**Background**

We build household appliances under contract for a large appliance brand that reopens our price every year. Its range lacks a robot vacuum cleaner with lidar that also mops, for homes with hard floors, rugs and pets. It will take 50,000 a year.

Our shop and regular suppliers cover plastic and rubber moulding, die casting, sheet metal, turning and milling, wire and cold forming, die cutting, circuit boards, and catalogue motors, bearings and sensors.

**Goals**

- Suction of 2,500 Pa.
- Carry 0.3 l of water and at least 150 ml of dust together. One filling wets the floor for at least 90 minutes, and wetting stops when the robot stops.
- Run 2.3 hours at lowest suction from a 14.8 V battery; draw no more than 32 W at full suction.
- Drive at 0.25 m/s or more and cross 20 mm thresholds.
- Scan rooms out to 5 m, five times a second.
- Stop at stairs, and notice furniture at a push of 5 N or less.
- Owners clear hair from the brushes and any undriven wheel without tools.

**Constraints**

- Pass under furniture 110 mm above the floor.
- Turn on the spot within a 360 mm circle; soft brushes may reach beyond it.
- Weigh 4 kg at most, without water.
- Fit the brand's dock: two contacts 68 mm apart, 8 mm above the floor and about 64 mm behind the robot's front edge. The dock gives 19 V at 0.6 A. The same supply must also plug in directly, with a 5.5 x 2.1 mm plug.
- The top must not scratch from grit and daily wiping.
- The battery pack must be certified to IEC 62133-2.
- Factory cost of 90 euros at most, with room to fall 3% a year.

The designer's answer:

**Turning beside a wall, passing under a bed**

The 360 mm circle settles the outline. A square front would take a wide brush into corners, but a square that turns inside 360 mm is only 255 mm wide. A round body of 320 mm uses the circle better, and two side brushes reach 65 mm from their axes to fetch dirt from the corners. I put the drive wheels 225 mm apart, with their axles within 3 mm of the body's centre when driving. With the buffer at the nose, the body then sweeps about 329 mm.

For height, the lidar must see over the body. The top is 75.5 mm above the floor and the turret adds 22, which makes 97.5 mm.

A caster carries the nose. Battery and main board lie behind it, the main brush just behind the axles, and one container for dust and water fills the tail. The fan takes the right rear corner and a small pump the left.

**Wheels that climb**

A 20 mm edge calls for a large wheel. At 34 mm radius the edge stands 14 mm below the axle. At 25 mm it would stand only 5 mm below, and the wheel would push against it rather than climb. The deck sets the upper limit: fully raised, the wheel's top is 1.5 mm under the top plate.

Each wheel has 27 mm of travel on a trailing arm. The motor is 24.4 mm across and over 30 long, so it cannot go inside a 17 mm wide wheel. I lay it along the arm's pivot instead. Its tube is the pivot, and its leads only twist by 30 degrees.

A bought gear motor would need an arm as well. At 100,000 drives a year, moulding the gears into the arm is the cheaper way, and the cost target decides it. Four spur stages give 26/12 x 34/12 x 37/11 x 35/12 = 60:1. With a full tank the robot weighs 37 N. On a rug I allow drag of a fifth of that, or 0.127 N m a wheel. The brushed motor's 3 mN m x 60 x 0.72 gives 0.13. Climbing asks more: only 2 mm of upward travel is left in driving, so the wheels lift the body and may carry all of its weight. That needs up to 18.5 N x 31 mm = 0.57 N m a wheel, and the current limit allows roughly 0.6, so there is hardly any reserve.

At that limit the last mesh carries 0.6 N m / 12.25 mm = 49 N. On a nylon pinion 4.5 mm wide, of module 0.7, that is about 50 MPa at the root, close to what damp nylon bears. Nylon gears run against acetal ones, because unlike plastics wear less. Case and cover are glass-filled nylon, and one cover fits both sides.

The wheel spring stretches from 52 to about 77 mm in driving. At 0.56 N/mm that is 14 N on a 36.5 mm lever, or 10 N at the wheel. The two wheels carry 20 of the 37 N, and caster and mop share the rest. A stiffer spring would give more grip but lift the mop off the floor.

**Air, dust and water in one tail**

The roller has tufts and two rubber blades and sweeps 148 mm. Its housing floats by 8.5 degrees, 5 mm at the roller, to follow rugs. It needs 0.05 N m; the motor's 8 mN m through 7.95:1 at 85% gives 0.054, a narrow margin.

Air carries the dirt through a rubber bellows into the container, leaves it there and passes foam and a pleated filter before it reaches the fan. A bought brushless blower rated 2,500 Pa and 22 W sits on rubber and blows out through slots at the belly's edge.

For the water, a tap would drip while the robot stands, and a water pump in the body would put a wet joint beside the electronics. So the tank is airtight, and a peristaltic pump pushes in 3 ml of air a minute. The same volume of water leaves through three felt plugs. When the pump stops, the water should stop too, and the only joint between tank and body carries air.

**Seeing and feeling**

A triangulating laser head reaches 6 m. Time-of-flight sees further, which the brief does not ask for and the price does not allow. Slip rings would make 5.5 x 3,600 x 2.3 = 45,500 turns in each run, so a pair of coils feeds the head without contact. The coils fill the axis, so a small brushed motor stands beside it and drives by a round belt at 56:12. At half efficiency its 0.5 W at 2,000 rpm gives 5.6 mN m at the rotor, against 2 needed.

Four sensor stations round the front look down for stairs and out through a dark window for walls. The bumper slides 4.5 mm and swings 0.8 degrees each way. Two springs give 2.9 N at full stroke and the two switches 0.8.

**Mouldings, glass and bought parts**

Chassis, shell and bumper are PC-ABS, tough and easy to mould thin. Most of their walls are 2.5 to 3 mm, with 0.6 degrees of draft. Notches lean 4 degrees where the mould's halves shut on each other, so the chassis needs no slides. The container is polycarbonate, whose halves weld tight and show the water level. Caster fork and latch are acetal, for their sliding and springing. Rubber parts are pressed or die cut, except the floor lip, which is cut from an extruded profile, and axles and caster stem are cold headed.

For the top, gloss plastic is lighter but scratches. The mass limit leaves room for 4 mm toughened glass at 646 g, and touch keys work through it.

I buy motors, blower, bearings, air pump, laser head and the complete battery pack. Tapping screws come in three sizes.

**Building it and clearing hair**

Arms, caster, brush unit, lidar and container are built aside. Into the chassis go contacts, speaker, caster, side motors and arms, then brush unit, fan, pump, sensors and main board. The shell closes with lidar and keys already under it, then come bumper and glass. Battery, roller and brushes go in from below. Leads have slack at the arms and the floating brush, and loops that let the shell lift and the pack come out.

The roller's guard snaps off, the side brushes pull off their hexagons, and the caster's roller pulls out with its pin. The battery hatch has four screws.

**Against the brief**

- Suction: missed by whatever leaks, since the fan is rated 2,500 Pa and no more; the loss through ducts and seals is to be tested. The trade measures with the inlet shut, when hardly any air flows and leaks cost the most, so the seals must be tightened first; a stronger blower, at more watts, is needed only for what they can't win back.
- Water: missed if filled level. I estimate 303 ml of room, and a filled tank must be measured. With the wall to the dust chamber 1 mm further back it would be 297, about 1% too little. That millimetre gives the tank 120 x 50 x 1 mm = 6 ml, twice what it would lack, and the chamber can spare it. But air stays under the tank's roof. On the filler's side the neck ends 6 mm below the roof and traps about 18 cm² x 6 mm = 11 ml. The other side joins it only beneath the dish of the lid's catch, 13.5 mm below the roof, and traps about 25 cm² x 13.5 mm = 34 ml. That leaves 303 - 11 - 34 = 258 ml for water. The roof needs a vent on each side that shuts after filling, or the tank 42 ml more room lower down. Wetting time: missed with such a filling at the pump's rated flow, 258 / 3 = 86 minutes. The full 300 ml would last 300 / 3 = 100 minutes, so the same change mends it; the pump's flow must be measured.  Stopping with the robot: to be tested.
- Dust: met as gross volume, about 64 cm² x 27 mm = 173 ml; the inlet's flap sweeps about 11 ml of it, which leaves 162. It is small for a home with pets.
- Run time: to be tested. The pack holds 14.8 x 2.6 = 38.5 Wh, so the average must stay under 16.7 W.
- 32 W: kept by the controller. With every drive at its rating it would be missed, since fan and roller alone make at least 30 W. Slowing the fan would give up full suction, so the controller holds roller and side brushes to what fan, lidar, wheels and boards leave of the 32 W, which is under 8 W, on a rug under 5, as the wheels take at least 2 x 0.127 N m x 8.2 rad/s / 0.72 = 2.9 W there, and less with a stronger blower; whether they still clean heavy rugs is to be tested.
- Speed: met, 78 rpm gives 0.28 m/s.
- Threshold: to be tested. The bumper's edge is 18.5 mm up, with a bevel to 20.5. I expect it to ride up only within some 7 degrees of square, and a sharp edge may press the bumper in. The tread blocks must also bite on the edge, since smooth rubber would need a friction of 31 / 14 = 2.2. If it fails, the strip needs a higher bevel, or the wheels more torque and with it a wider last pinion.
- Scanning: met, 6 m by the head's rating and 5.5 turns a second, but the turret's three posts hide narrow sectors.
- Stairs: to be tested, and only forwards; nothing looks back. Backing off a stair, it could fall on someone, so the controller lets it back only over floor that it has just crossed forwards. It leaves the dock backwards, so the manual tells owners to keep the dock away from stairs.
- Push: met head-on; the switches trip some 3 mm before full stroke, at 2.2 + 0.8 = 3 N, which leaves 2 N for friction. Aslant to be tested.
- Hair: met, no tools.
- Height: met, 97.5 mm. Turning circle: met, 329 mm.
- Mass: met at the design mass of 3.5 kg, to be weighed.
- Dock and plug: met; pads 68 mm apart, 8.1 mm up and 64 mm behind the buffer's face, and a matching socket.
- Scratching: to be tested on the glass. Quartz grit is harder, so if wiping marks it, the glass needs a hard coating.
- Battery certificate: to be shown by the pack's supplier.
- Cost: not costed, so neither the 90 euros nor the yearly 3% is shown; parts, moulds and labour must be priced before release. Moulded gear arms, brushed motors, the triangulating head and the shared gear cover serve it.

The model that follows doesn't have the tighter seals or the tank's vents yet, nor a stronger blower. It can't be released before the tank takes its 0.3 l, the seals are tightened, a stronger blower is drawn in if they don't win back enough, and the suction test is passed. The limits on power and backing are software, but must be tried on rugs and at stairs before release too.

design.py (build123d, millimetres) builds the pieces and their assembly, and ends with product, the parts list, where each made piece names the folder of its shop programs. Part 1 of 4:

FILE: design.py
"""Round lidar robot vacuum and mop. It drives toward -x and its left side is -y.

It is drawn lifted, with both wheels hanging on their springs; in use they rise and the floor lies at z = GROUND.
"""
import functools
import math

from build123d import *


# Body
R, TOP, SEAM, RIM, BELLY, GROUND = 160, 100.5, 50.5, 43.5, 33, 25
WALL, DRAFT = 2.5, 0.6
CORNER, RIB_CORNER = 1, 0.6  # inside radii between walls and at the roots of ribs
SHUT = 4  # lean of the faces on which a mould's halves shut
FLOOR, BAY_FLOOR = BELLY + 3, BELLY + WALL
BELLY_R = 145
SHOULDER, SHOULDER_R, TOP_R = 93, 159, 154.5  # where the top bevel starts and ends
DECK, DECK_TOP, GLASS_R = 93.5, 96.5, 148
RAMP_X, RAMP = -92, 9  # the belly rises toward the nose
CHIN_X, CHIN = -143.5, 35  # and then more steeply to above the strip's underside, so that a threshold meets no step
REAR_X, REAR_Y = 21.5, 155  # the fixed outer wall starts here
NOSE, NOSE_R, LIP_R, LIP_Z = 3.5, 153.5, 151.5, 46.8  # centre and radii of the wall behind the bumper
TOP_VENTS = [(26, 36), (43, 52)]  # degrees from the tail
KEYS = [(-10.5, 0), (3.5, 0)]
SHELL_WELLS = [(-1.7, 146.5), (-117, 62), (87.5, 123)]  # each on both sides
SHELL_WELL_Z = 80
COVER_SEAM_X, COVER_SEAM_Z, COVER_SEAM, DIMPLE = -35.5, 41.8, (103, 113.5), (-62, 132.8)  # on the lower bevel, ahead of each wheel
TIGHT, BOND = 0.1, 0.1  # interference of a peg or knurl that is pressed into plastic; play of a bearing that is bonded in
PILOT, CLEAR, SMALL_PILOT, SMALL_CLEAR = 2.3, 3.2, 1.7, 2.5  # for thread-forming screws of 2.9 and 2.2

# Bumper
BUMPER_END, BUMPER_WALL, STROKE, YAW = 16, 3, 4.5, 0.8
WINDOW_END, WINDOW_Z, WINDOW_CORNER, WINDOW_T = -21.5, (61, 84), 9, 1.8
BUFFER_Z, BUFFER_T = (53.2, 58.8), 1.7
BUMPER_BOSS_R, BUMPER_BOSS_D, BUMPER_BOSS_TOP = 156, 5.4, 60
GUIDE_TIP, GUIDE_FLOOR = 144, 141.6  # the guides leave the bumper room to swing about its nose
FOOT_X, FOOT_Y, FOOT_W = -145, 24, 2.5  # two feet carry the nose on the chassis' rim, and tongues of the strip reach under it
STRIP_R, STRIP_BEVEL, STRIP_BOSS_D = 154.3, (4, 2), 6.8
TONGUE, TONGUE_R, TONGUE_WAY, TONGUE_WAY_R, LUG_R = (111.2, 114.2), 152.9, (109.2, 114.6), 149.8, 155  # at each side a tongue of the strip runs under a lug of the rim
PUSHER, GUIDE = 33, 80  # degrees from the nose to the bosses that work the switches and guide the bumper
BUMPER_SPRING_Y, BUMPER_SPRING_Z, BUMPER_SPRING_X = 55, 55, (-145, -124)
BUMPER_SPRING = dict(wire=0.4, outer=6, active_coils=12, free_length=30)

# Sensors, boards and battery
STATIONS = [(17, 133), (56, 136)]  # degrees from the nose and radius of each cliff and wall sensor, on both sides
LENS_Z, LENS_D, LENS_T, SENSOR_Z, SENSOR_SCREW, SENSOR_PEG = 41, 4.1, 1, 70, -8.5, 6.3
HOLDER_L, HOLDER_W, HOLDER_TOP = 16.6, 6.8, 62
OPTIC_Z, OPTIC_LEAN, OPTIC_Y, LEG_PITCH = 46.5, 10, 5.2, 2.54  # the axes of emitter and receiver cross on the floor
SENSOR_BOARD = (-16, 8, -9.5, 9.5)
BOARD, BOARD_Z, BOARD_T = (-104, -36, -54, 54), 62, 1.6
BOARD_SCREWS = [(-99, 49), (-41, 49)]
KEY_BOARD, KEY_BOARD_Z, KEY_SCREWS = (-17.5, 10.5, -17, 17), 89.4, [(-3.5, 12.5)]
TOUCH_SPRING = dict(wire=0.4, outer=9, active_coils=4, free_length=9)
BATTERY_BAY, BATTERY_TOP, HATCH_SCREWS = (-84.3, -15.3, -38.3, 38.3), 54.6, [(-76, 44), (-26, 44)]
# Plugs on the main board: place, turn, pins and pitch. Only leads with the same pin-out share a kind of plug.
PLUGS = {"battery": (-41.5, -9, 90, 3, 3.96), "power switch": (-40, 41, 90, 2, 1.25), "socket": (-52, 42, 0, 2, 2), "fan": (-40.5, 20.5, 90, 4, 2), "main brush": (-41.5, 32, 90, 2, 3.96),
         "keys": (-40, 9.3, 90, 5, 1.25), "lidar motor": (-40, 1.2, 90, 2, 1.5), "speaker": (-40, -20, 90, 4, 1.25), "left lift": (-40, -27, 90, 2, 1.25), "right lift": (-52.5, 50, 0, 2, 1.25),
         "lidar coil": (-100, -5, 90, 5, 1.5), "lidar index": (-100, 4, 90, 3, 1.25), "pump": (-54, -50, 0, 2, 1.5),
         **{f"{name} {what}": (x, side * y, *rest) for name, side in (("left", -1), ("right", 1)) for what, (x, y, *rest) in {
             "wheel": (-66, 49.5, 0, 6, 2), "side brush": (-77.7, 50, 0, 3, 1.5), "side sensor": (-87, 50, 0, 6, 1.25), "front sensor": (-100, 37, 90, 6, 1.25),
             "bumper": (-100, 27.5, 90, 2, 1.25), "pad": (-99.5, 19, 90, 2, 2)}.items()}}
PLUG_HIGH, SENSOR_PLUG, KEY_PLUG = {1.25: 4.2, 1.5: 4.5, 2: 6, 3.96: 11}, (-13.4, 0), (-13.5, 10.5)
CELL_D, CELL_L, LEAD_HOLE, PACK_SOCKET_Z, HATCH_SEAT = 18.4, 65, (-26, -9.3), 60, BELLY + 2.4
CHARGE_PAD, CHARGE_PAD_SIZE, CHARGE_SEAT, CHARGE_T = (-97.5, 34), 13, (33.5, 37.3), 0.4
SPEAKER, SPEAKER_D, SPEAKER_Z = (54, -130), 28, 46
SPEAKER_HOLES = [(46, -138), (52.5, -141.3), (52.5, -136), (60, -138.4), (60, -133), (46, -132), (52.5, -130), (60, -127), (52.5, -124)]
PANEL_ANGLE, PANEL_R, PANEL_Z, POWER_AT, JACK_AT = 74, 158.2, 80, 5, -9  # flat for switch and socket on the right side
SWITCH_TABS = 5.08
SWITCH_HINGE, SWITCH_REACH, SWITCH_PITCH, SWITCH_T = (-5.4, 5.3), 13.5, 6.5, 5.8
SWITCH_REST, SWITCH_HOME = 23, 2.5  # the lever's angle when free, and with bumper or arm on its stop; it trips at 16, some 3 before that stop

# Wheels
WHEEL_R, WHEEL_W, WHEEL_Y, HUB_R, TYRE_STEP_R = 34, 17, 112.5, 22.5, 29
TREAD_BLOCKS, TREAD_DEPTH = 22, 1.5
TYRE_GROWTH = 0.45  # the tyre is drawn as moulded; stretched onto its hub, it grows to the wheel's radius
TRAVEL = 27
WHEEL_STAGES = [(0.5, 12, 26), (0.5, 12, 34), (0.6, 11, 37), (0.7, 12, 35)]  # module, pinion, wheel
PIVOT_X, PIVOT_Z, ARM_Y = -48.8, 53, 121.7
ARM_WALL, ARM_SPLIT, ARM_T, ARM_END_R = 1.6, 6, 12.8, 15
LEVEL_A, LEVEL_B = (1.8, 5.7), (6.5, 11)  # the two planes of gears
GEAR_RECESS, GEAR_RIM_W, GATE_ROOM = 2, 1.6, 0.6  # a cluster gear runs against a boss in its recess, and the rim that bears the gate's scar stands back
TUBE_D, TUBE_L, LEVER, LEVER_W, LEVER_T, SPRING_Y = 28.4, 28.5, 37.5, 6, 3.3, 129.5
AXLE_D, BUSH_D, BUSH_SEAT, BUSH_L, BUSH_END = 5, 8, 7.92, 4, 11.8  # hub and axle gear keep the bushes in
GEAR_PIN_L, IDLER_PIN_L, PIN_FLOOR, PIN_PLAY = 11.8, 14, 0.45, 0.05  # the pins of the gears lie shut in between case and cover
PIN_SEAT, PIN_BOSS, SPIGOT_D, SPIGOT_L = 1.98, 3.6, 4.3, 1.3  # they stand tight in the case, and two spigots place the cover
SLOT_SLIP = 0.2  # pins and spigots end in slots that point to the axle, so that unlike shrinkage of case and cover neither binds them nor shifts the bushes
WELL_Y, WELL_X, ARM_WELL_Y, ARM_WELL_X = (102.5, 122.5), (-35.6, 38.2), 135.3, 19.8  # openings for wheel and arm
HOUSING_SCREWS = [(-39.8, 140.5), (26, 129.5), (-67.6, 97.4)]
SPRING_POST_X, LIFT_SWITCH_Y, LIFT_SWITCH_Z = 16.5, 116, 88
WHEEL_SPRING = dict(wire=0.9, outer=7, active_coils=45, free_length=52)  # 10 N on each wheel, less than its share of the weight, so that the body rests on its mop or, without it, on the floor lip

# Caster
CASTER_X, CASTER_R, CASTER_BOTTOM, TRAIL, CASTER_ROLLER_R = -116.5, 24.8, 31.5, 10, 12
CASTER_ROOF, CASTER_WELL, CASTER_SEAT, CASTER_BOSS, STEM_D, THRUST_T = 51.2, 56, 60.5, 82, 5, 0.5
PIN_BED, PIN_BED_Y, CATCH_T, CATCH_L, CATCH_SLIT = 3.05, 10.2, 1.2, 3.2, 1  # a sprung catch in each cheek keeps the roller's pin in its bed

# Side brushes
SIDE_BRUSH, SIDE_TILT, SIDE_AIM = (-91, 94, 36.5), 8, 60  # hub's top, lean, and way to the motor
SIDE_SCOOP = (-86, 123, 40)  # the dish of the brush runs out through the bevel
SIDE_HUB_D, SIDE_HUB_H, SIDE_REACH, SIDE_DROOP, SIDE_PHASE = 12.6, 9.5, 65, 18, {-1: 77, 1: 45}
SIDE_MOTOR_AT, SIDE_EARS, SIDE_EAR_Z, SIDE_HEX, SIDE_HEX_L, SIDE_BARB = 29, [(32, 17.5)], 12, 5, 6.5, 0.25

# Main brush
ROLLER_X, ROLLER_Z, ROLLER_R, CORE_D, CORE_Y = 15, 44, 19, 22, (-73, 79.5)
TUFTS, TUFT_PITCH, TUFT_MID, TUFT_TWIST, TUFT_HOLE, TUFT_DEPTH = 23, 6, 5, -2, 2.4, 3.5  # two rows, half a pitch apart along the roller
TUFT_SWEEP, BLADE_SWEEP, BLADE_T, BLADE_Y, ARCH_R = 1.2, 0.4, 1.5, (-71, 77), (20.5, 22.2)  # tufts and blades reach so far below the floor
DRIVE_BEARING, DRIVE_PILOT = (18, 12, 4), 21  # a sealed 6701 carries the driven end
BRUSH_END, BRUSH_RIM, BRUSH_OPENING = 82.5, 32.5, (-13, 43, -88.5, 98)
FLOAT_X, FLOAT, FLOAT_ARM_Y, FLOAT_CAP_Y, FLOAT_PIN = 49, 8.5, 50, 61.5, 4.4
THROAT_X, THROAT_Y, THROAT_Z = 50, 34, 62
BRUSH_STAGES, BRUSH_AIM = [(0.6, 13, 47), (0.8, 15, 33)], 150
BRUSH_LUGS, BRUSH_COVER_SCREWS, BRUSH_CASE_T = [(15, 70), (39.5, 49)], [(-6.5, 16.3), (31, 16.3), (31, -16.3)], 12.1
GUARD_X, GUARD_Y, GUARD_Z, GUARD_HOOKS, HOOK_RELEASE, FLOOR_LIP_X = (-10, 57.5), (-86, 82), 27.5, 67, 35, 42

# Lidar
LIDAR_X, CAP_D, CAP_Z, HEAD_D, CAP_POST_W = -66, 69, (113, 122.5), 58, 5.4
LIDAR_BASE_Z, LIDAR_SCREW_R, LIDAR_SCREW_ANGLES, CAP_FOOT_R = (84, 87), 44, (50, 140, 220, 340), 37.2
BELT_Z, BELT_D, PULLEY_D, BELT_CENTRES, BELT_AIM = 91.5, 2, (56, 12), 47.5, -60
LIDAR_BEARING_Z, ROTOR_Z, HOOD_Z, OPTICS_Z = 88, (95.3, 97.3), 116, 107
HOOD_SCREWS, HEAD_SCREWS, LASER_X, LENS_X = [(12, -17), (-12, -17)], [(16, -8), (-16, -8)], -15, 11

# Fan
FAN, FAN_R, FAN_Z, FAN_EAR_R, FAN_EARS, FAN_EAR_Z = (69, 96), 26.5, (51, 68), 33, (232, 77, 320), 66
FAN_MOUTH, IMPELLER_R = (-FAN_R, 0.5, 31), 22.5  # the outlet's two sides and its end
PLENUM_Y, PLENUM_WALL, PLENUM_R, EXHAUST_SLOTS, EXHAUST_SLOT_W = 117, 1.8, 156.5, 5, 3.1
MOUNT_T, MOUNT_SQUEEZE = 2, 0.4
OUTLET_X, OUTLET_Z, DUCT_MOUTH = (66, 96), (77.7, 86.5), 63.95

# Air pump: the tank is shut, so water leaves it only as the pump puts air in
PUMP, PUMP_EARS, PUMP_FOOT, PUMP_PORT = (88, -94, 83), 14, 75, 4

# Container and mop
BAY_X, BAY_Y, BAY_BACK, BAY_TOP = 60.2, 62.5, 104.7, 92
BIN_X, BIN_Y, BIN_BACK, BIN_CORNER, WING_X, WING_Y = 60.7, 62.1, 123, 26, 105.3, 119.3
BIN_FOOT, WELD_Z, LID_Z, BIN_TOP = 35.7, 47, 89.5, 91.5
TANK_FOOT, TANK_WALL = 33.7, 1.8  # the tank holds 0.3 l
INLET_Y, INLET_Z, TRAY_Z, LID_HINGE = 32, (46, 60), (65, 77.5), (58.5, 89.3)
FLAP_T, FLAP_LAP, FLAP_ROOT, FLAP_OPEN = 0.5, 2, 3.2, 70  # the air lifts a rubber flap off the inlet
SEAL_SEAT, SEAL_W, SEAL_T, LID_SEAL_Z, TRAY_FLANGE = 4.4, 2.9, 2, 87, 1.5  # foam round filter tray and lid, squeezed by a quarter
LID_OPEN, LID_EAR_Y, LID_SEAT_X, KNUCKLE_L = 270, (58.6, 61.6), 67, 12  # the open lid lies flat against the front wall
CLIP_X, CLIP_Y, CLIP_Z, CLIP_T, CLIP_BARB, CLIP_BEND = (124.8, 130.2), 11.5, 79, 1.2, 0.8, 7  # the lid's catch, a sprung U in a dish
DISH_X, DISH_Y, FINGER_Y, COVER_X = (BIN_BACK + 0.3, 140), 12.5, 7.5, 130.7
FILLER, WICKS, WICK_D, WICK_SEAT, WICK_L, WICK_TOP = (123, -74), [(135, -48), (141, 0), (135, 48)], 9, 8, 3, TANK_FOOT
PLUG_AIM, PLUG_FLAP, PLUG_DISH, SKID, SKID_Z = 65, 20, (19, 25), (140, 152, 22), 30.3  # without its mop the tail slides on two skids
LATCH_X, LATCH_Y, LATCH_Z, LATCH_FLOOR, LATCH_STROKE, BARB_X, BARB_TOP = (143, 156.6), 12, 68, 56, 3.5, 151.8, 94.8
LATCH_SPRING = dict(wire=0.4, outer=4.6, active_coils=8, free_length=18)
MOP_X, MOP_RAMP_X, MOP_RAMP, MOP_Z, PAD_T, MOP_GROOVES = 73, 88.7, 11, (27.5, 41.5), 3, (115, 141)
MOP_WAIST = 32  # where the carrier is widest
MOP_BAND, MOP_PIP_X = 2, 89
MAGNETS, MAGNET_D, MAGNET_T, MAGNET_Z = [(118, 78)], 8, 3, 32.5  # the carrier pulls off by its tab
TAPES, TAPE_SIZE, TAPE_T = [(101, 90), (112, 35)], (16, 40), 0.8

LEFT, RIGHT = -1, 1
SIDES = (LEFT, RIGHT)


def sin(degrees):
    return math.sin(math.radians(degrees))


def cos(degrees):
    return math.cos(math.radians(degrees))


def tan(degrees):
    return math.tan(math.radians(degrees))


def polar(radius, degrees, about=(0, 0)):
    return about[0] + radius * cos(degrees), about[1] + radius * sin(degrees)


def both(points):
    """Each point on the left and on the right side."""
    return [(p[0], side * p[1], *p[2:]) for p in points for side in SIDES]


def centres(stages):
    """Distance of each gear's axis from the motor's."""
    return [sum(m * (a + b) / 2 for m, a, b in stages[:k]) for k in range(len(stages) + 1)]


def outside(z):
    """Radius of the side wall, which leans in from the seam."""
    return R - (R - SHOULDER_R) * (z - SEAM) / (SHOULDER - SEAM)


# Places that follow from the sizes
ARM_AXES = centres(WHEEL_STAGES)
ARM_L = ARM_AXES[-1]
HANG, RAISED = (math.degrees(math.asin((PIVOT_Z - WHEEL_R - lift) / ARM_L)) for lift in (0, TRAVEL))
SWING = HANG - RAISED
LEAN = SWING / 2  # the spring lever swings evenly about the upright
AXLE_X, AXLE_UP = PIVOT_X + ARM_L * cos(HANG), (PIVOT_X + ARM_L * cos(RAISED), WHEEL_R + TRAVEL)
ARM_SCREWS, ARM_LUG_R = both([(ARM_L - 2, 16.5), (13.5, 9.9)]), 3.2
ARM_HEEL, ARM_HEEL_R, MOTOR_SCREW = 8.5, 4.2, 8.5
GEAR_PINS = [(x, 0) for x in ARM_AXES[1:4]]
ARM_ROOF = PIVOT_Z - ARM_SCREWS[1][0] * sin(RAISED) + ARM_SCREWS[1][1] * cos(RAISED) + ARM_LUG_R
LEVER_TIP = (PIVOT_X + LEVER * sin(LEAN), PIVOT_Z + LEVER * cos(LEAN))
WHEEL_SPRING_X = (LEVER_TIP[0] - 1.5, SPRING_POST_X + 2)  # the hooks bear on the far sides of peg and post
LIFT_SWITCH_X = LEVER_TIP[0] + LEVER_W / 2 + SWITCH_HINGE[1] + SWITCH_REACH * sin(SWITCH_HOME) + 0.15
BUMPER_BOSSES = [(-BUMPER_BOSS_R, 0), *both([polar(BUMPER_BOSS_R, 180 - a) for a in (PUSHER, GUIDE)])]
PUSHER_AT, GUIDE_AT = polar(BUMPER_BOSS_R, 180 - PUSHER), polar(BUMPER_BOSS_R, 180 - GUIDE)
BUMPER_SWITCH = (PUSHER_AT[0] + BUMPER_BOSS_D / 2 + STROKE + SWITCH_HINGE[1] + 0.6, PUSHER_AT[1] - 5, 52.5)
BRUSH_AXES = [centres(BRUSH_STAGES)[-1] - c for c in centres(BRUSH_STAGES)]  # motor, idler, roller
LIDAR_MOTOR = polar(BELT_CENTRES, BELT_AIM)
LIDAR_SCREWS = [polar(LIDAR_SCREW_R, a) for a in LIDAR_SCREW_ANGLES]
CAP_FEET = [polar(CAP_FOOT_R, a) for a in (0, 120, 240)]
FAN_POSTS = [polar(FAN_EAR_R, a, FAN) for a in FAN_EARS]
PLENUM_X = (FAN[0] + FAN_MOUTH[0], FAN[0] + FAN_MOUTH[1])
PUMP_POSTS, AIR_PORT = [(PUMP[0], PUMP[1] + k * PUMP_EARS) for k in (-1, 1)], (PUMP[1] + PUMP_PORT, PUMP[2])
STATION_AT = [Pos(*polar(r, 180 - side * a)) * Rot(0, 0, 180 - side * a) for a, r in STATIONS for side in SIDES]
PANEL_AT = Plane((*polar(PANEL_R, PANEL_ANGLE), PANEL_Z), x_dir=(*polar(1, PANEL_ANGLE + 90), 0), z_dir=(*polar(1, PANEL_ANGLE), 0)).location
BRUSH_AT = Plane((ROLLER_X, BRUSH_END, ROLLER_Z), x_dir=(cos(BRUSH_AIM), 0, sin(BRUSH_AIM)), z_dir=(0, 1, 0)).location
ROLLER_AT = BRUSH_AT * Pos(0, 0, -BRUSH_END)  # z runs along y
TUFT_AT = [Pos(0, 0, TUFT_MID + (k - (TUFTS - 1) / 2 + stagger) * TUFT_PITCH) * Rot(0, 0, row + TUFT_TWIST * (abs(k - (TUFTS - 1) / 2) - TUFTS / 4)) * Rot(0, 90, 0)
           for row, stagger in ((90, -0.25), (270, 0.25)) for k in range(TUFTS)]


def arm_at(side):
    """The gear arm: x from the pivot to the axle, z outward."""
    return Plane((PIVOT_X, side * ARM_Y, PIVOT_Z), x_dir=(cos(HANG), 0, -sin(HANG)), z_dir=(0, side, 0)).location


def side_level(side):
    """Upright frame at a side brush's hub, x toward its motor."""
    return Pos(SIDE_BRUSH[0], side * SIDE_BRUSH[1], SIDE_BRUSH[2]) * Rot(0, 0, -side * SIDE_AIM)


def side_at(side):
    return side_level(side) * Rot(0, -SIDE_TILT, 0)


def switch_at(x, y, z, side):
    """A microswitch that lies on z with its lever toward the nose and the lever's tip outboard."""
    return Plane((x, side * y, z + SWITCH_T * (side < 0)), x_dir=(0, side, 0), z_dir=(0, 0, side)).location


def spot(place, x=0, y=0, z=0):
    return tuple((place * Pos(x, y, z)).position)


def way(place, x=0, y=0, z=1):
    return list(Vector(spot(place, x, y, z)) - place.position)


SIDE_POSTS = [spot(side_level(side), *ear)[:2] for side in SIDES for ear in both(SIDE_EARS)]


# Sketches and features that the pieces share

def outline(*corners):
    """A polygon; a third number rounds that corner."""
    with BuildSketch() as sketch:
        Polygon(*[c[:2] for c in corners], align=None)
        for x, y, radius in (c for c in corners if len(c) > 2):
            fillet(sketch.vertices().sort_by_distance((x, y, 0))[0], radius)
    return sketch.face()


def rect(x0, x1, y0, y1, r=0):
    return outline(*[(x, y, r) if r else (x, y) for x, y in ((x0, y0), (x1, y0), (x1, y1), (x0, y1))])


def disc(d, at=(0, 0)):
    with BuildSketch() as sketch:
        with Locations(at[:2]):
            Circle(d / 2)
    return sketch.face()


def discs(d, points):
    return [disc(d, p) for p in points]


def hull(*circles):
    """The outline drawn tight round circles (x, y, radius), given counter-clockwise."""
    pairs = list(zip(circles, circles[1:] + circles[:1]))
    normals = [math.degrees(math.atan2(b[1] - a[1], b[0] - a[0]) - math.acos((a[2] - b[2]) / math.dist(a[:2], b[:2]))) for a, b in pairs]
    with BuildSketch() as sketch:
        with BuildLine():
            for (a, b), n, after in zip(pairs, normals, normals[1:] + normals[:1]):
                Line(polar(a[2], n, a), polar(b[2], n, b))
                CenterArc(b[:2], b[2], n, (after - n) % 360)
        make_face()
    return sketch.face()


def slot(a, b, width):
    return hull((*a, width / 2), (*b, width / 2))


def sector(r0, r1, a0, a1):
    with BuildSketch() as sketch:
        with BuildLine():
            for r in (r0, r1):
                CenterArc((0, 0), r, a0, a1 - a0)
            for a in (a0, a1):
                Line(polar(r0, a), polar(r1, a))
        make_face()
    return sketch.face()


def teeth(module, count, shift, phase):
    """Involute teeth of 20 degrees with backlash; one is centred at phase."""
    pitch = module * count / 2
    base, tip, root = pitch * cos(20), pitch + module * (1 + shift), pitch - module * (1.25 - shift)
    involute = lambda r: math.sqrt((r / base) ** 2 - 1) - math.acos(base / r)
    half = lambda r: math.degrees((math.pi / 2 + 2 * shift * tan(20) - 0.09) / count + involute(pitch) - involute(max(r, base)))
    low = max(root, base)
    flank = (low, low + 0.4 * (tip - low), tip)
    edges = []
    for a in (phase + 360 * k / count for k in range(count)):
        for way in (-1, 1):
            edges.append(Edge.make_three_point_arc(*[polar(r, a + way * half(r)) for r in flank]))
            if root < low:
                edges.append(Edge.make_line(polar(root, a + way * half(low)), polar(low, a + way * half(low))))
        edges.append(Edge.make_line(polar(tip, a - half(tip)), polar(tip, a + half(tip))))
        edges.append(Edge.make_line(polar(root, a + half(low)), polar(root, a + 360 / count - half(low))))
    return Face(Wire(edges))


def pinion_teeth(stage):
    return teeth(stage[0], stage[1], 0.3, 0)


def wheel_teeth(stage):
    return teeth(stage[0], stage[2], -0.3, 180 + 180 / stage[2])


def twin(*shapes):
    """Each shape and its mirror image on the other side."""
    return [s for shape in shapes for s in (shape, shape.mirror(Plane.XZ))]


def prism(face, z0, z1, draft=DRAFT):
    """An extrusion from z0 to z1 that narrows by its draft on the way."""
    solid = Solid.extrude(Pos(0, 0, z0) * face, (0, 0, z1 - z0))
    sides = [f for f in solid.faces() if abs(f.normal_at().Z) < 0.5]
    return solid.draft(sides, Plane((0, 0, z0), z_dir=(0, 0, z1 - z0)), draft) if draft else solid


def across(face, y0, y1, draft=0):
    """The same along y, for a sketch in x and z."""
    return prism(face, -y0, -y1, draft).rotate(Axis.X, 90)


def along(face, x0, x1, draft=0):
    """The same along x, for a sketch in y and z."""
    return Plane.YZ.location * prism(face, x0, x1, draft)


def turned(*profile, at=(0, 0)):
    """A profile (radius, z) revolved about the upright through at."""
    return Pos(*at[:2]) * Solid.revolve(outline(*profile).rotate(Axis.X, 90), 360, Axis.Z)


def block(x0, x1, y0, y1, z0, z1):
    return prism(rect(x0, x1, y0, y1), z0, z1, 0)


def rounded(solid, z, radius=CORNER):
    """The solid with its edges at the height z rounded."""
    return solid.fillet(radius, solid.edges().filter_by_position(Axis.Z, z - 0.001, z + 0.001))


def inside_corners(part, room=False):
    """The edges in which two faces meet in a sharp inside corner; for a room, those that will when it is cut out."""
    first, corners = {}, ShapeList()
    for face in part.faces():
        for edge in face.edges():
            other, middle = first.setdefault(edge, face), edge @ 0.5
            if other.normal_at(middle).cross(face.normal_at(middle)).dot(edge % 0.5) * (-1 if room else 1) > sin(20):
                corners.append(edge)
    return corners


def corners_at(part, z):
    return inside_corners(part).filter_by_position(Axis.Z, z - 0.01, z + 0.01)


def rounded_room(room, mouth, radius=CORNER):
    """A room with all its corners rounded but those of its mouth, which lies within 1.5 of that height."""
    return room.solid().fillet(radius, [edge for edge in inside_corners(room, room=True) if abs(edge.center().Z - mouth) > 1.5])


def pad(faces, z0, z1, draft=DRAFT, mode=Mode.ADD):
    add([prism(f, z0, z1, draft) for f in (faces if isinstance(faces, list) else [faces])], mode=mode)


def pocket(faces, z0, z1, draft=DRAFT):
    pad(faces, z0, z1, draft, Mode.SUBTRACT)


def holes(d, points, z0, z1):
    """Pin holes, which need no draft."""
    pocket(discs(d, points), z0, z1, 0)


def pilots(d, points, mouth, end):
    """Tapered holes for thread-forming screws."""
    pocket(discs(d + 0.1, points), mouth, end)


def lead_ins(d, points, mouth, depth):
    """Chamfers on holes that open at mouth and run the way of depth."""
    cut(*[turned((0, mouth), (d / 2 + abs(depth), mouth), (d / 2, mouth + depth), (0, mouth + depth), at=p) for p in points])


def cut(*solids):
    add(list(solids), mode=Mode.SUBTRACT)


def keep(solid):
    add(solid, mode=Mode.INTERSECT)


def mirrored(part):
    with BuildPart() as other:
        add(part)
        mirror(about=Plane.XZ, mode=Mode.REPLACE)
    return other.part


def ring(outer, inner, thickness):
    with BuildPart() as piece:
        pad(disc(outer), 0, thickness, 0)
        holes(inner, [(0, 0)], 0, thickness)
    return piece.part


# Chassis, shell and bumper

def rear_plan(inset):
    """What lies behind the bevel at the bumper's ends."""
    x, y = REAR_X + inset, REAR_Y - inset / 2
    return outline((x - 9.5, 12 - y), (x + 8, -y - 10), (R + 10, -y - 10), (R + 10, y + 10), (x + 8, y + 10), (x - 9.5, y - 12))


def nose_sector(r0, r1, angles, grow=0):
    return Pos(NOSE, 0) * sector(r0, r1, angles[0] - grow, angles[1] + grow)


def ramp(lift):
    """All that lies under the sloping front of the belly."""
    z = BELLY + lift
    chin = z + (RAMP_X - CHIN_X) * tan(RAMP)
    return across(outline((RAMP_X, z), (CHIN_X, chin), (-R, chin + (CHIN_X + R) * tan(CHIN)), (-R, 10), (RAMP_X, 10)), -R - 10, R + 10)


@functools.cache
def chassis_skin():
    """The outside of the chassis, carried on upward past its rim."""
    with BuildPart() as nose:
        add(turned((0, BELLY), (BELLY_R, BELLY), (LIP_R - 0.2, 41), (LIP_R, LIP_Z), (NOSE_R - 0.1, LIP_Z), (NOSE_R + 1, TOP), (0, TOP), at=(NOSE, 0)))
        keep(block(-R - 10, REAR_X + 5, -R, R, 0, TOP + 1))
        pad(twin(nose_sector(LIP_R + 1, LUG_R, TONGUE_WAY)), LIP_Z, TOP, -DRAFT)
        pocket(twin(rect(-R, FOOT_X + STROKE + 0.8, FOOT_Y - 4.2, FOOT_Y + 4.2), nose_sector(TONGUE_WAY_R, R, TONGUE_WAY)), BELLY - 1, LIP_Z)  # the strip's tongues run here
    with BuildPart() as skin:
        add(turned((0, BELLY), (BELLY_R - 0.5, BELLY), (R - 0.3, RIM - 0.3, 4), (R + 0.2, SEAM + 5), (R + 0.2, TOP), (0, TOP)))
        pad(rear_plan(0.7), TOP + 1, BELLY - 1, mode=Mode.INTERSECT)
        add(nose.part)
        cut(ramp(0))
    return skin.part


def arm_stop_x():
    """Where the hanging arm's lower edge crosses the floor."""
    spread = math.asin((ARM_END_R - ARM_HEEL_R) / math.hypot(ARM_L, ARM_HEEL)) - math.atan2(ARM_HEEL, ARM_L)
    slope = HANG + math.degrees(spread)
    return AXLE_X - (ARM_END_R + (FLOOR - WHEEL_R) * cos(slope)) / sin(slope)


def tube_seat():
    """The seat of the right arm's motor tube, which tapers with the tube's draft."""
    return across(disc(TUBE_D + 0.25, (PIVOT_X, PIVOT_Z)), ARM_Y, ARM_Y - TUBE_L - 2, DRAFT)


def behind_chassis():
    return prism(rect(BAY_BACK + 0.3, R + 10, -R - 10, R + 10), BELLY - 2, TOP + 30, -DRAFT)


def brush_dish(grow):
    return twin(turned((0, 30), (23 + grow, 30), (9 + grow, 38.2 + grow), (0, 38.2 + grow), at=SIDE_BRUSH),
                turned((0, 30), (22 + grow, 30), (5 + grow, SIDE_SCOOP[2] + grow), (0, SIDE_SCOOP[2] + grow), at=SIDE_SCOOP))


def holder_plan(grow):
    half = (HOLDER_L - HOLDER_W) / 2
    return slot((0, -half), (0, half), HOLDER_W + 2 * grow)


def boss_way(x, y):
    """Room in the chassis' rim for a boss of the strip, as a shallow scallop in which it cannot snag."""
    radius = 12
    out, sway = 1 + (radius - STRIP_BOSS_D / 2 - 0.4) / BUMPER_BOSS_R, math.copysign((x - FOOT_X) * tan(YAW), y) if y else 0
    return slot((x * out, y * out - sway), (x * out + STROKE, y * out - sway), 2 * radius)


def boss_ways():
    return [prism(boss_way(*p), RIM - 0.7, SEAM + 1, -SHUT) for p in BUMPER_BOSSES]


def plenum_walls():
    """They lead the air from the fan's mouth down to the slots."""
    (x0, x1), w = PLENUM_X, PLENUM_WALL
    with BuildPart() as walls:
        pad([rect(x0, x0 + w, PLENUM_Y - w, R), rect(x1 - w, x1, PLENUM_Y - w, R), rect(x0, x1, PLENUM_Y - w, PLENUM_Y)], FAN_Z[1], BELLY - 1, -DRAFT)
        pocket(rect(x0 - 2, x1 + 2, FAN[1], FAN[1] + FAN_MOUTH[2] + 0.1), FAN_Z[0] - 0.5, FAN_Z[1], -DRAFT)  # the fan's mouth lies here
        pad(disc(2 * PLENUM_R), FAN_Z[1] + 1, BELLY - 2, -DRAFT, Mode.INTERSECT)
    return walls.part


def exhaust_slots():
    x0, x1 = PLENUM_X[0] + PLENUM_WALL + 2.3, PLENUM_X[1] - PLENUM_WALL - 2.3
    return [slot((x, PLENUM_Y + 2.5), (x, math.sqrt((R - 8.5) ** 2 - x ** 2)), EXHAUST_SLOT_W) for x in (x0 + (x1 - x0) * k / (EXHAUST_SLOTS - 1) for k in range(EXHAUST_SLOTS))]


def cover_seams():
    """Seam and step that mark off the wheel's cover on the bevel, and the notch of its edge."""
    x = COVER_SEAM_X
    seam = prism(rect(x - 0.5, x + 0.5, ARM_WELL_Y - 1, R), BELLY - 1, COVER_SEAM_Z) - turned((0, BELLY + 0.7), (BELLY_R, BELLY + 0.7), (LIP_R - 0.2, 41.7), (LIP_R, TOP), (0, TOP), at=(NOSE, 0))
    step = prism(nose_sector(LIP_R - 0.7, R, COVER_SEAM), BELLY, COVER_SEAM_Z)
    return twin(seam, step, across(outline((x, BELLY - 1), (x + 19, BELLY - 1), (x + 0.1, BELLY + 1.8)), ARM_WELL_Y - 1, R))


def chassis_floor():
    """The floor with its ramp, on which the walls and bosses stand."""
    far = R + 15
    return across(outline((far, BELLY - 2), (far, FLOOR), (RAMP_X, FLOOR, 20), (-far, FLOOR + (far + RAMP_X) * tan(RAMP)), (-far, BELLY - 2)), -far, far)

@functools.cache
def make_chassis():
    bx0, bx1, by0, by1 = BATTERY_BAY
    pegs = [spot(s, SENSOR_PEG)[:2] for s in STATION_AT]
    station_screws = [spot(s, SENSOR_SCREW)[:2] for s in STATION_AT]
    shell_wells, housing_wells, float_caps = both(SHELL_WELLS), both(HOUSING_SCREWS), both([(FLOAT_X, FLOAT_CAP_Y)])
    pad_x, pad_y, pad_half = *CHARGE_PAD, CHARGE_PAD_SIZE / 2
    switch_x, switch_y, switch_z = BUMPER_SWITCH
    spring_end, low = BUMPER_SPRING_X[1], BELLY - 1
    with BuildPart() as room:
        add(turned((0, FLOOR), (BELLY_R - 0.6, FLOOR), (R - 4.1, RIM - 0.6, 2), (R - 3.9, SEAM + 5), (0, SEAM + 5)))
        pad(rear_plan(WALL + 0.4), BELLY, SEAM + 6, -DRAFT, Mode.INTERSECT)
        add(turned((0, FLOOR), (BELLY_R - 1, FLOOR), (LIP_R - 2.5, 42, 2), (LIP_R - 2.3, SEAM + 5), (0, SEAM + 5), at=(NOSE, 0)) & block(-R, REAR_X + 12, -R, R, 0, TOP))
    with BuildPart() as walls:
        add(chassis_floor())
        pad(outline((BAY_X - 2.7, -BAY_Y - 2.7), (BAY_BACK - 2.6, -BAY_Y - 2.7), (BAY_BACK - 2.6, -116), (BAY_BACK + 5, -116), (BAY_BACK + 5, 116),
                    (BAY_BACK - 2.6, 116), (BAY_BACK - 2.6, BAY_Y + 2.7), (BAY_X - 2.7, BAY_Y + 2.7)), low, BAY_TOP)  # container bay
        pad(twin(outline((WELL_X[0] - 2.3, WELL_Y[0] - 2.3), (WELL_X[1] + 2.3, WELL_Y[0] - 2.3), (WELL_X[1] + 2.3, WELL_Y[1] + 2.3), (ARM_WELL_X + 2.3, WELL_Y[1] + 2.3),
                         (ARM_WELL_X + 2.3, ARM_WELL_Y + 2.4), (PIVOT_X - 3, ARM_WELL_Y + 2.4), (PIVOT_X - 3, ARM_WELL_Y), (WELL_X[0] - 2.3, ARM_WELL_Y))), low, PIVOT_Z)  # wheel wells
        pad(twin(rect(PIVOT_X - 17, WELL_X[0] - 1, ARM_Y - 3.5, ARM_Y - 0.1), rect(PIVOT_X - 17, PIVOT_X + 16.4, 94, 97.2)), low, PIVOT_Z)  # saddles of the motor tubes
        add(rounded(prism(rect(bx0 - 2.2, bx1 + 2.2, by0 - 2.2, by1 + 2.2, 3), low, BATTERY_TOP + 2), BATTERY_TOP + 2, 2.5))  # battery bay
        add(rounded(prism(disc(2 * CASTER_R + 6.4, (CASTER_X, 0)), low, CASTER_WELL + 2.2), CASTER_WELL + 2.2, 3))  # caster well
        pad(rect(-R, CASTER_X, -6, 6), low, SEAM - 0.5)
        pad(disc(STEM_D + 10.6, (CASTER_X, 0)), CASTER_WELL, CASTER_SEAT + 2.2)
        pad(disc(STEM_D + 4.4, (CASTER_X, 0)), CASTER_SEAT, CASTER_BOSS)
        pad(discs(6.2, SIDE_POSTS), low, SIDE_BRUSH[2] + SIDE_EAR_Z)
        pad(discs(6.2, PUMP_POSTS), low, PUMP_FOOT)
        pad(twin(*[slot((x, y), (x, by1), 6.2) for x, y in HATCH_SCREWS]), low, HATCH_SEAT + 12)
        pad(discs(5.6, station_screws) + discs(4.4, pegs), low, SENSOR_Z)
        pad(twin(rect(FLOAT_X - 4.6, FLOAT_X + 4.6, FLOAT_ARM_Y + 3, FLOAT_ARM_Y + 6.6), rect(FLOAT_X - 1, FLOAT_X + 1, FLOAT_ARM_Y + 5, FLOAT_CAP_Y)) + discs(6.2, float_caps),
            low, ROLLER_Z + FLOAT_PIN / 2 + 0.1)  # saddles of the brush housing
        pad(disc(SPEAKER_D + 3, SPEAKER), low, SPEAKER_Z + 2.5)
        pocket(disc(SPEAKER_D - 2.6, SPEAKER), SPEAKER_Z + 2.5, FLOOR)
        pad(twin(rect(spring_end - 12.5, spring_end + 2.2, BUMPER_SPRING_Y - 5.2, BUMPER_SPRING_Y + 5.2), rect(spring_end - 6, spring_end + 2.2, BUMPER_SPRING_Y - 8.5, BUMPER_SPRING_Y)), low, BUMPER_SPRING_Z + 3.5)  # spring troughs
        pad(twin(rect(switch_x - 1.7, switch_x + 1.7, switch_y - 6, switch_y + 6)), low, switch_z)
        pad([rect(x - 1, x + 1, -62, 62) for x in (-34, -48)] + twin(rect(-48, -34, 60, 62), rect(-124, -88, 48.3, 50.3)), low, BATTERY_TOP - 2)  # floor ribs
        pad([rect(x - 1, x + 1, -135, -BAY_Y - 1) for x in (74, 88)] + [rect(47, BAY_BACK - 1, y - 1, y + 1) for y in (-80, -94, -108)], low, SEAM - 1)
        pad([rect(-34, 47.5, -96, -94), rect(46, 48, -112, -70), rect(BAY_X - 20, BAY_BACK - 1, 108, 110), rect(BAY_X - 14, BAY_BACK - 1, 80, 82)], low, FLOOR + 4)
        fillet(inside_corners(walls.part), CORNER)
    with BuildPart() as bosses:
        add(chassis_floor())
        pad([s * holder_plan(2.1) for s in STATION_AT], low, HOLDER_TOP)  # sensor tubes
        pad(discs(6.2, both(BOARD_SCREWS)), low, BOARD_Z)
        add(plenum_walls())
        pad(discs(11.2, shell_wells), low, SHELL_WELL_Z)
        pad(discs(9.8, housing_wells), low, PIVOT_Z)
        pad([Pos(*p) * Rot(0, 0, 40) * disc(6.6) for p in FAN_POSTS], low, FAN_Z[1])  # the screws seat on the posts, and the fan lies on rubber on their ribs
        pad([Pos(*p) * Rot(0, 0, a) * rect(-5.4, 5.4, -1, 1) for p in FAN_POSTS for a in (40, 130)], low, FAN_EAR_Z - MOUNT_T + MOUNT_SQUEEZE)
        pad(twin(rect(BRUSH_OPENING[0] - 3.5, BRUSH_OPENING[0] - 0.5, 48, 56)), low, ROLLER_Z)  # rests of the brush housing
        fillet(inside_corners(bosses.part), RIB_CORNER)
    with BuildPart() as chassis:
        pad(disc(2 * R + 10), low - 1, SEAM, 0)
        add(turned((R - 4.5, SEAM - 1), (R - 2.8, SEAM - 1), (R - 2.9, SEAM + 2.5), (R - 4.5, SEAM + 2.5)) & block(REAR_X + 7, BAY_BACK - 3, -R, R, 0, TOP))  # lip for the shell
        cut(room.part)
        add(walls.part)
        add(bosses.part)
        add(brush_dish(2.2))
        pad([s * rect(SENSOR_SCREW, 0, -1, 1) for s in STATION_AT], low, HOLDER_TOP)
        pad([s * holder_plan(4.4) for s in STATION_AT], low, LENS_Z + 1, 14)
        pad(discs(1.2, pegs), SENSOR_Z - 1, SENSOR_Z + 2, 0)
        pad(twin(rect(-R, FOOT_X + STROKE + 3, FOOT_Y - 6.4, FOOT_Y + 6.4), rect(GUIDE_AT[0] - 5, GUIDE_AT[0] + 10, GUIDE_TIP, R), nose_sector(TONGUE_WAY_R - 1.7, R, TONGUE_WAY, 0.8)), low, SEAM)  # ledges for the bumper
        pad([slot(p, polar(R, math.degrees(math.atan2(p[1], p[0]))), 6) for p in both(SHELL_WELLS[::2])] + twin(rect(BAY_BACK - 2.6, BAY_BACK + 5, 114, 124)), low, SEAM - 0.5)  # webs that tie bosses to the wall beside them
        pad(twin(slot(HOUSING_SCREWS[1], (HOUSING_SCREWS[1][0], WELL_Y[1]), 5.5), slot(HOUSING_SCREWS[2], station_screws[3], 4)), low, PIVOT_Z - 0.5)
        pad(twin(*[rect(x - 7.5, x + 7.5, by1, y + 7.5, 2) for x, y in HATCH_SCREWS]), low, HATCH_SEAT + 4.3)
        pad(discs(2 + TIGHT, both([(switch_x, switch_y + k * SWITCH_PITCH / 2) for k in (-1, 1)])), switch_z - 1, switch_z + SWITCH_T, 0)
        pad(twin(rect(pad_x - pad_half - 1, pad_x + pad_half + 1, pad_y - pad_half - 2, pad_y + pad_half + 2, 1)), low, CHARGE_SEAT[1])
        keep(chassis_skin())
        pad(twin(rect(pad_x - pad_half - 1, pad_x + pad_half + 1, pad_y - pad_half - 2, pad_y + pad_half + 2, 1)), FLOOR, CHARGE_SEAT[0])

        bay = outline((BAY_X, 0.35 - BAY_Y, 1.5), (BAY_BACK - 3, 0.35 - BAY_Y), (BAY_BACK + 3, -BAY_Y - 3.4), (BAY_BACK + 3, BAY_Y + 3.7), (BAY_BACK - 3, BAY_Y), (BAY_X, BAY_Y, 1.5))
        cut(rounded(prism(bay, BAY_FLOOR, TOP, -DRAFT), BAY_FLOOR))  # flared at its mouth; the left wall backs the container against the duct seal
        cut(across(outline((BAY_BACK - 4, BAY_FLOOR), (BAY_BACK + 1, BELLY + 0.5), (BAY_BACK + 1, BAY_FLOOR)), -R, R) & prism(rect(BAY_X, R, 1.5 - BAY_Y, BAY_Y - 1.5), BELLY, TOP, -DRAFT))
        cut(behind_chassis())
        pocket([rect(BAY_X - 6, BAY_X + 4, -THROAT_Y - 6, THROAT_Y + 6)], 39, TOP, -DRAFT)  # way for the bellows
        pocket(rect(BAY_X - 6, BAY_X + 4, -LID_EAR_Y[1] - 0.6, LID_EAR_Y[1] + 0.6), LID_HINGE[1] - 2.8, TOP, -DRAFT)  # for the hinge of the lid
        pocket([rect(OUTLET_X[0] - 4, OUTLET_X[1] + 4, BAY_Y - 3, BAY_Y + 5)], OUTLET_Z[0] - 4.5, TOP, -DRAFT)  # and for the fan duct
        pocket(rect(BAY_BACK - 5, BAY_BACK + 3, AIR_PORT[0] - 6.5, AIR_PORT[0] + 6.5), AIR_PORT[1] - 6.5, TOP, -DRAFT)  # and the pump's nozzle
        pocket(twin(outline((WELL_X[0], WELL_Y[0]), (WELL_X[1], WELL_Y[0], CORNER), (WELL_X[1], WELL_Y[1], CORNER), (ARM_WELL_X, WELL_Y[1]), (ARM_WELL_X, ARM_WELL_Y, CORNER),
                            (arm_stop_x(), ARM_WELL_Y), (arm_stop_x(), ARM_Y - 0.15), (WELL_X[0], ARM_Y - 0.15))), BELLY - 0.5, PIVOT_Z + 1, -DRAFT)
        pocket(twin(rect(WELL_X[0] - 5, WELL_X[0] + 1, WELL_Y[0] + 0.3, ARM_Y - 3.8)), 41, PIVOT_Z + 1, -DRAFT)
        pocket(twin(rect(WELL_X[0] - 4, WELL_X[0] + 1, WELL_Y[0] - 4, ARM_Y + 1)), 43.5, PIVOT_Z + 1, -DRAFT)
        cut(*twin(tube_seat()))
        pocket(rect(*BRUSH_OPENING, 2), BELLY - 1, FLOOR + 4.5, -DRAFT)
        cut(rounded(prism(rect(*BATTERY_BAY, 1.5), BELLY - 0.5, BATTERY_TOP), BATTERY_TOP, 0.8))
        pocket(twin(*[rect(x - 5.3, x + 5.3, by1 - 3, y + 5.3, 2) for x, y in HATCH_SCREWS]), BELLY - 0.5, HATCH_SEAT + 2)
        holes(16, [LEAD_HOLE], BATTERY_TOP - 1, BATTERY_TOP + 3)
        cut(rounded(prism(disc(2 * CASTER_R + 2.2, (CASTER_X, 0)), low, CASTER_WELL), CASTER_WELL))
        pocket(disc(STEM_D + 6.2, (CASTER_X, 0)), CASTER_WELL - 1, CASTER_SEAT + 0.05)
        holes(STEM_D + 0.2, [(CASTER_X, 0)], CASTER_SEAT, CASTER_BOSS)
        cut(*brush_dish(0))
        holes(12, both([SIDE_BRUSH]), 38, 41)
        pocket([s * holder_plan(-0.7) for s in STATION_AT], LENS_Z, low, -14)  # flared, so that no white wall lies in the beam
        pocket([s * holder_plan(0.05) for s in STATION_AT], LENS_Z, SENSOR_Z + 1, -DRAFT)
        pocket(discs(7.5, shell_wells), low, SHELL_WELL_Z - WALL)
        pocket(discs(6.4, housing_wells), low, PIVOT_Z - WALL)
        holes(CLEAR, shell_wells, SHELL_WELL_Z - WALL, SHELL_WELL_Z)
        holes(CLEAR, housing_wells, PIVOT_Z - WALL, PIVOT_Z)
        pilots(SMALL_PILOT, station_screws, SENSOR_Z, SENSOR_Z - 8)
        pilots(SMALL_PILOT, PUMP_POSTS, PUMP_FOOT, PUMP_FOOT - 12)
        pilots(PILOT, both(BOARD_SCREWS), BOARD_Z, BOARD_Z - 13)
        pilots(PILOT, FAN_POSTS, FAN_Z[1], FAN_Z[1] - 13)
        pilots(PILOT, SIDE_POSTS + float_caps, SIDE_BRUSH[2] + SIDE_EAR_Z, FLOOR + 1.5)
        pilots(PILOT, both(HATCH_SCREWS), HATCH_SEAT + 1, HATCH_SEAT + 13)
        cut(*twin(across(disc(FLOAT_PIN + 0.2, (FLOAT_X, ROLLER_Z)), FLOAT_ARM_Y, FLOAT_ARM_Y + 7.5)))
        pocket(twin(rect(FLOAT_X - FLOAT_PIN / 2 - 0.1, FLOAT_X + FLOAT_PIN / 2 + 0.1, FLOAT_ARM_Y, FLOAT_ARM_Y + 7.5)), ROLLER_Z, 50, 0)
        pocket(twin(rect(spring_end - 15, spring_end, BUMPER_SPRING_Y - 3.1, BUMPER_SPRING_Y + 3.1)), BUMPER_SPRING_Z - 3, BUMPER_SPRING_Z + 4, -DRAFT)
        cut(*twin(rounded(prism(rect(spring_end - 10, spring_end - 1.5, BUMPER_SPRING_Y - 2.2, BUMPER_SPRING_Y + 2.2, 1.5), BUMPER_SPRING_Z - 2, 43), 43)))
        pocket(disc(SPEAKER_D + 0.2, SPEAKER), SPEAKER_Z, SPEAKER_Z + 9, -DRAFT)
        holes(2, SPEAKER_HOLES, low, SPEAKER_Z - 1)
        pocket(exhaust_slots(), 46, low)
        pocket(twin(rect(pad_x - pad_half - 0.4, pad_x + pad_half + 0.4, pad_y - pad_half - 1, pad_y + pad_half + 1, 1)), low, CHARGE_SEAT[0])
        pocket(twin(*[rect(pad_x - 2.5, pad_x + 2.5, y - 0.7, y + 0.7) for y in (pad_y - pad_half, pad_y + pad_half)]), CHARGE_SEAT[1] + 1, low, -DRAFT)
        cut(*boss_ways(), *cover_seams())
        pocket(discs(2.5, both([DIMPLE])), low, 38.3)
    return chassis.part


@functools.cache
def shell_skin():
    with BuildPart() as skin:
        add(turned((0, SEAM), (R, SEAM), (SHOULDER_R, SHOULDER, 4), (TOP_R, TOP, 2), (GLASS_R + 0.4, TOP), (GLASS_R + 0.3, DECK_TOP, RIB_CORNER), (0, DECK_TOP)))
        pad(outline((REAR_X, -REAR_Y), (REAR_X + 8, -REAR_Y - 10), (R + 10, -REAR_Y - 10), (R + 10, REAR_Y + 10), (REAR_X + 8, REAR_Y + 10), (REAR_X, REAR_Y)), SEAM - 1, TOP + 1, mode=Mode.INTERSECT)
        add(turned((0, SEAM), (NOSE_R, SEAM), (NOSE_R - 1, SHOULDER - 1), (NOSE_R - 3.3, DECK_TOP), (0, DECK_TOP), at=(NOSE, 0)) & block(-R, REAR_X + 4, -R, R, 0, TOP))
    return skin.part


def guide_groove(grow):
    """The groove in which the bumper's right guide runs; its ends are the bumper's stops."""
    x, half = GUIDE_AT[0], BUMPER_BOSS_D / 2
    return rect(x - half + 0.08 - grow, x + half + STROKE - 0.08 + grow, GUIDE_FLOOR - grow, R, RIB_CORNER + grow)


def foot_groove(grow):
    """The groove that keeps the right foot of the bumper's nose in line."""
    half = FOOT_W / 2 + 0.35 + grow
    return rect(-R, FOOT_X + STROKE + 0.6 + grow, FOOT_Y - half, FOOT_Y + half, RIB_CORNER + grow)


def nose_notches():
    """Openings in the wall behind the bumper, for the chassis' screw wells, the sensors and the bumper's bosses and springs."""
    (wx, wy), (hx, hy) = SHELL_WELLS[0], HOUSING_SCREWS[0]
    notches = [(SHELL_WELL_Z, twin(rect(wx - 6.2, wx + 6.2, wy, R))), (PIVOT_Z + 0.5, twin(rect(hx - 7, hx + 5, hy, R))), (WINDOW_Z[1] - 4, [s * rect(5, 30, -8.7, 8.7) for s in STATION_AT]),
               (BUMPER_BOSS_TOP + 1.5, [rect(-R, -140, -5, 5)] + twin(rect(-150, -125, BUMPER_SPRING_Y - 8, BUMPER_SPRING_Y + 6.5), rect(-140, -115, PUSHER_AT[1] - 12.5, PUSHER_AT[1] + 5)))]
    return [prism(face, top, SEAM - 1, -SHUT) for top, faces in notches for face in faces]


def bay_mouth():
    return prism(rect(BAY_BACK, R + 10, -R - 10, R + 10), SEAM - 1, BAY_TOP - 0.01)


def panel_recess():
    """The flat with its openings for power switch and charging socket."""
    with BuildPart() as recess:
        pad(rect(-17, 17, -7.5, 7.5, 2), 0, 60, -3)
        pad([rect(POWER_AT - 6.75, POWER_AT + 6.75, -4.25, 4.25), disc(8.2, (JACK_AT, 0))], 1, -4, 0)
    return PANEL_AT * recess.part


@functools.cache
def make_upper_shell():
    wells, lidar_bosses = both(SHELL_WELLS), [(LIDAR_X + x, y) for x, y in LIDAR_SCREWS]
    inside, keeper = TOP - 1, (BUMPER_SWITCH[0] - 1.5, BUMPER_SWITCH[1])
    with BuildPart() as room:
        add(turned((0, SEAM - 1), (R - WALL, SEAM - 1), (SHOULDER_R - WALL, SHOULDER - 0.7), (TOP_R - 1.4, TOP - WALL), (GLASS_R + 2.9, TOP - WALL), (GLASS_R + 2.8, DECK), (0, DECK)))
        pad(rect(REAR_X + WALL, R + 10, -R - 10, R + 10), SEAM - 2, TOP, mode=Mode.INTERSECT)
        add(turned((0, SEAM - 1), (NOSE_R - WALL, SEAM - 1), (NOSE_R - WALL - 1, DECK, WALL), (0, DECK), at=(NOSE, 0)) & block(-R, REAR_X + 6, -R, R, 0, TOP))
    with BuildPart() as ribs:
        pad(disc(2 * GLASS_R + 3), DECK, inside, 0)
        pad(discs(6.2, lidar_bosses), inside, LIDAR_BASE_Z[1])
        pad(discs(5, both(KEY_SCREWS)), inside, KEY_BOARD_Z + BOARD_T)
        pad(rect(BAY_X - 2.2, BAY_X + 0.1, -THROAT_Y - 5.8, THROAT_Y + 5.8), inside, THROAT_Z + 5)  # closes the bay over the bellows
        pad([rect(x, x + 1.4, -92, 92) for x in (20, 44)] + [rect(20.5, 44.5, y - 0.7, y + 0.7) for y in (-80, -25, 0, 25, 80)] + twin(rect(-121.5, -112, 50, 51.4), rect(-112, 20.5, 60, 61.4)) + [rect(-122, -120.6, -56, 56)], DECK + 1, DECK - 3.5)
        fillet(inside_corners(ribs.part), RIB_CORNER)
    with BuildPart() as shell:
        pad(disc(2 * R + 10), SEAM - 0.5, TOP + 1, 0)
        cut(room.part)
        pad(twin(guide_groove(2.4), foot_groove(2.4)), inside, SEAM - 0.5)
        fillet(inside_corners(shell.part).filter_by(lambda edge: edge.center().X < 0), CORNER)
        add(ribs.part)
        pad(discs(6.6, wells), inside, SHELL_WELL_Z)
        pad(twin(rect(SHELL_WELLS[0][0] - 2, SHELL_WELLS[0][0] + 2, SHELL_WELLS[0][1], R)), inside, SHELL_WELL_Z)
        pad(twin(slot(keeper, polar(R, 180 - PUSHER), 2)), inside, BUMPER_BOSS_TOP + 3)
        pad(twin(rect(BAY_X, 142, 40, 41.6), rect(BAY_BACK - 2, 121, 96, 97.6)) + [rect(BARB_X + 0.2, BARB_X + 2, -11, 11)], inside, BAY_TOP)  # container guides, latch catch
        pad(rect(ROLLER_X - 4, ROLLER_X + 6, -51.5, -48.5), inside, ROLLER_Z + ARCH_R[1] + (FLOAT_X - ROLLER_X) * sin(FLOAT))  # stop of the brush housing
        keep(shell_skin())
        pad(disc(CAP_D + 3, (LIDAR_X, 0)), DECK_TOP - 0.5, TOP + 0.3)  # collar round the turret
        pocket(disc(CAP_D - 2, (LIDAR_X, 0)), DECK_TOP, TOP + 1, -DRAFT)
        fillet(corners_at(shell.part, DECK_TOP).filter_by(lambda edge: edge.is_closed), RIB_CORNER)
        cut(bay_mouth())
        pocket([disc(HEAD_D + 3, (LIDAR_X, 0))] + [Pos(LIDAR_X, 0) * Rot(0, 0, a) * rect(28, CAP_FOOT_R + 3, -CAP_POST_W / 2 - 0.3, CAP_POST_W / 2 + 0.3) for a in (0, 120, 240)], DECK - 1, TOP + 1, -DRAFT)
        holes(PULLEY_D[1] + 5, [polar(BELT_CENTRES, BELT_AIM, (LIDAR_X, 0))], DECK, TOP)
        pocket(twin(rect(AXLE_UP[0] - 16.5, AXLE_UP[0] + 16.5, WELL_Y[0] - 2.5, WELL_Y[1] + 2.3, 1)), DECK - 0.5, TOP, 0)  # crowns of the wheel housings
        holes(11.5, KEYS, DECK - 0.5, TOP)
        pocket([sector(GLASS_R - 1, GLASS_R + 2.2, *sorted(side * a for a in vent)) for vent in TOP_VENTS for side in SIDES], DECK - 0.5, TOP + 1, -DRAFT)
        pocket(twin(guide_groove(0), foot_groove(0)), BUMPER_BOSS_TOP - 10, TOP, -DRAFT)
        cut(*nose_notches())
        pocket(twin(rect(PIVOT_X - 12, AXLE_UP[0], LIFT_SWITCH_Y - 8, SPRING_Y)), DECK - 0.5, LIFT_SWITCH_Z + SWITCH_T + 0.2)  # over the lift switches
        pocket(twin(rect(PIVOT_X - 12, AXLE_UP[0], ARM_Y - 1, SPRING_Y + 4.5)), DECK - 0.5, DECK_TOP - 1.7)  # over the wheel springs and their levers
        pad(discs(3.2, both([keeper])), DECK + 1, BUMPER_SWITCH[2] + SWITCH_T + 0.2)  # keep the bumper switches on their pegs
        pocket(rect(BARB_X - 3, BARB_X - 0.3, -8, 8), DECK - 0.5, BARB_TOP + 0.4)  # room for the latch's barb
        pilots(PILOT, wells, SHELL_WELL_Z, DECK - 1)
        pilots(PILOT, lidar_bosses, LIDAR_BASE_Z[1], DECK_TOP)
        pilots(SMALL_PILOT, both(KEY_SCREWS), KEY_BOARD_Z + BOARD_T, DECK_TOP)
        cut(panel_recess())
    return shell.part


def make_top_glass():
    with BuildPart() as glass:
        add(turned((0, DECK_TOP), (GLASS_R - 0.5, DECK_TOP), (GLASS_R, DECK_TOP + 0.5), (GLASS_R, TOP - 0.5), (GLASS_R - 0.5, TOP), (0, TOP)))
        holes(CAP_D + 3.6, [(LIDAR_X, 0)], DECK_TOP, TOP)
        lead_ins(CAP_D + 3.6, [(LIDAR_X, 0)], DECK_TOP, 0.5)  # the lower edges are arrised
        holes(5, KEYS, TOP - 0.2, TOP)  # frosted spots of the keys
    return glass.part


def bumper_boss_plan(d):
    return discs(d, BUMPER_BOSSES)


def band(z0, z1, proud, deep):
    """A ring that follows the side wall."""
    return turned((outside(z0) - deep, z0), (outside(z0) + proud, z0), (outside(z1) + proud, z1), (outside(z1) - deep, z1))


def window_outline(gap):
    z0, z1, end = WINDOW_Z[0] + gap, WINDOW_Z[1] - gap, WINDOW_END - gap
    return across(outline((-R - 10, z0), (end, z0), (end, z1, WINDOW_CORNER), (-R - 10, z1)), -R - 10, R + 10)


def bumper_room():
    return turned((0, SEAM - 1), (R - BUMPER_WALL, SEAM - 1), (SHOULDER_R - BUMPER_WALL, SHOULDER - 0.6), (TOP_R - 1.1, DECK_TOP + 0.2), (GLASS_R - 12, DECK_TOP + 0.5), (0, DECK_TOP + 0.5))


def behind_bumper():
    return prism(rect(BUMPER_END, R + 30, -R - 30, R + 30), SEAM - 1, TOP + 1, -DRAFT)
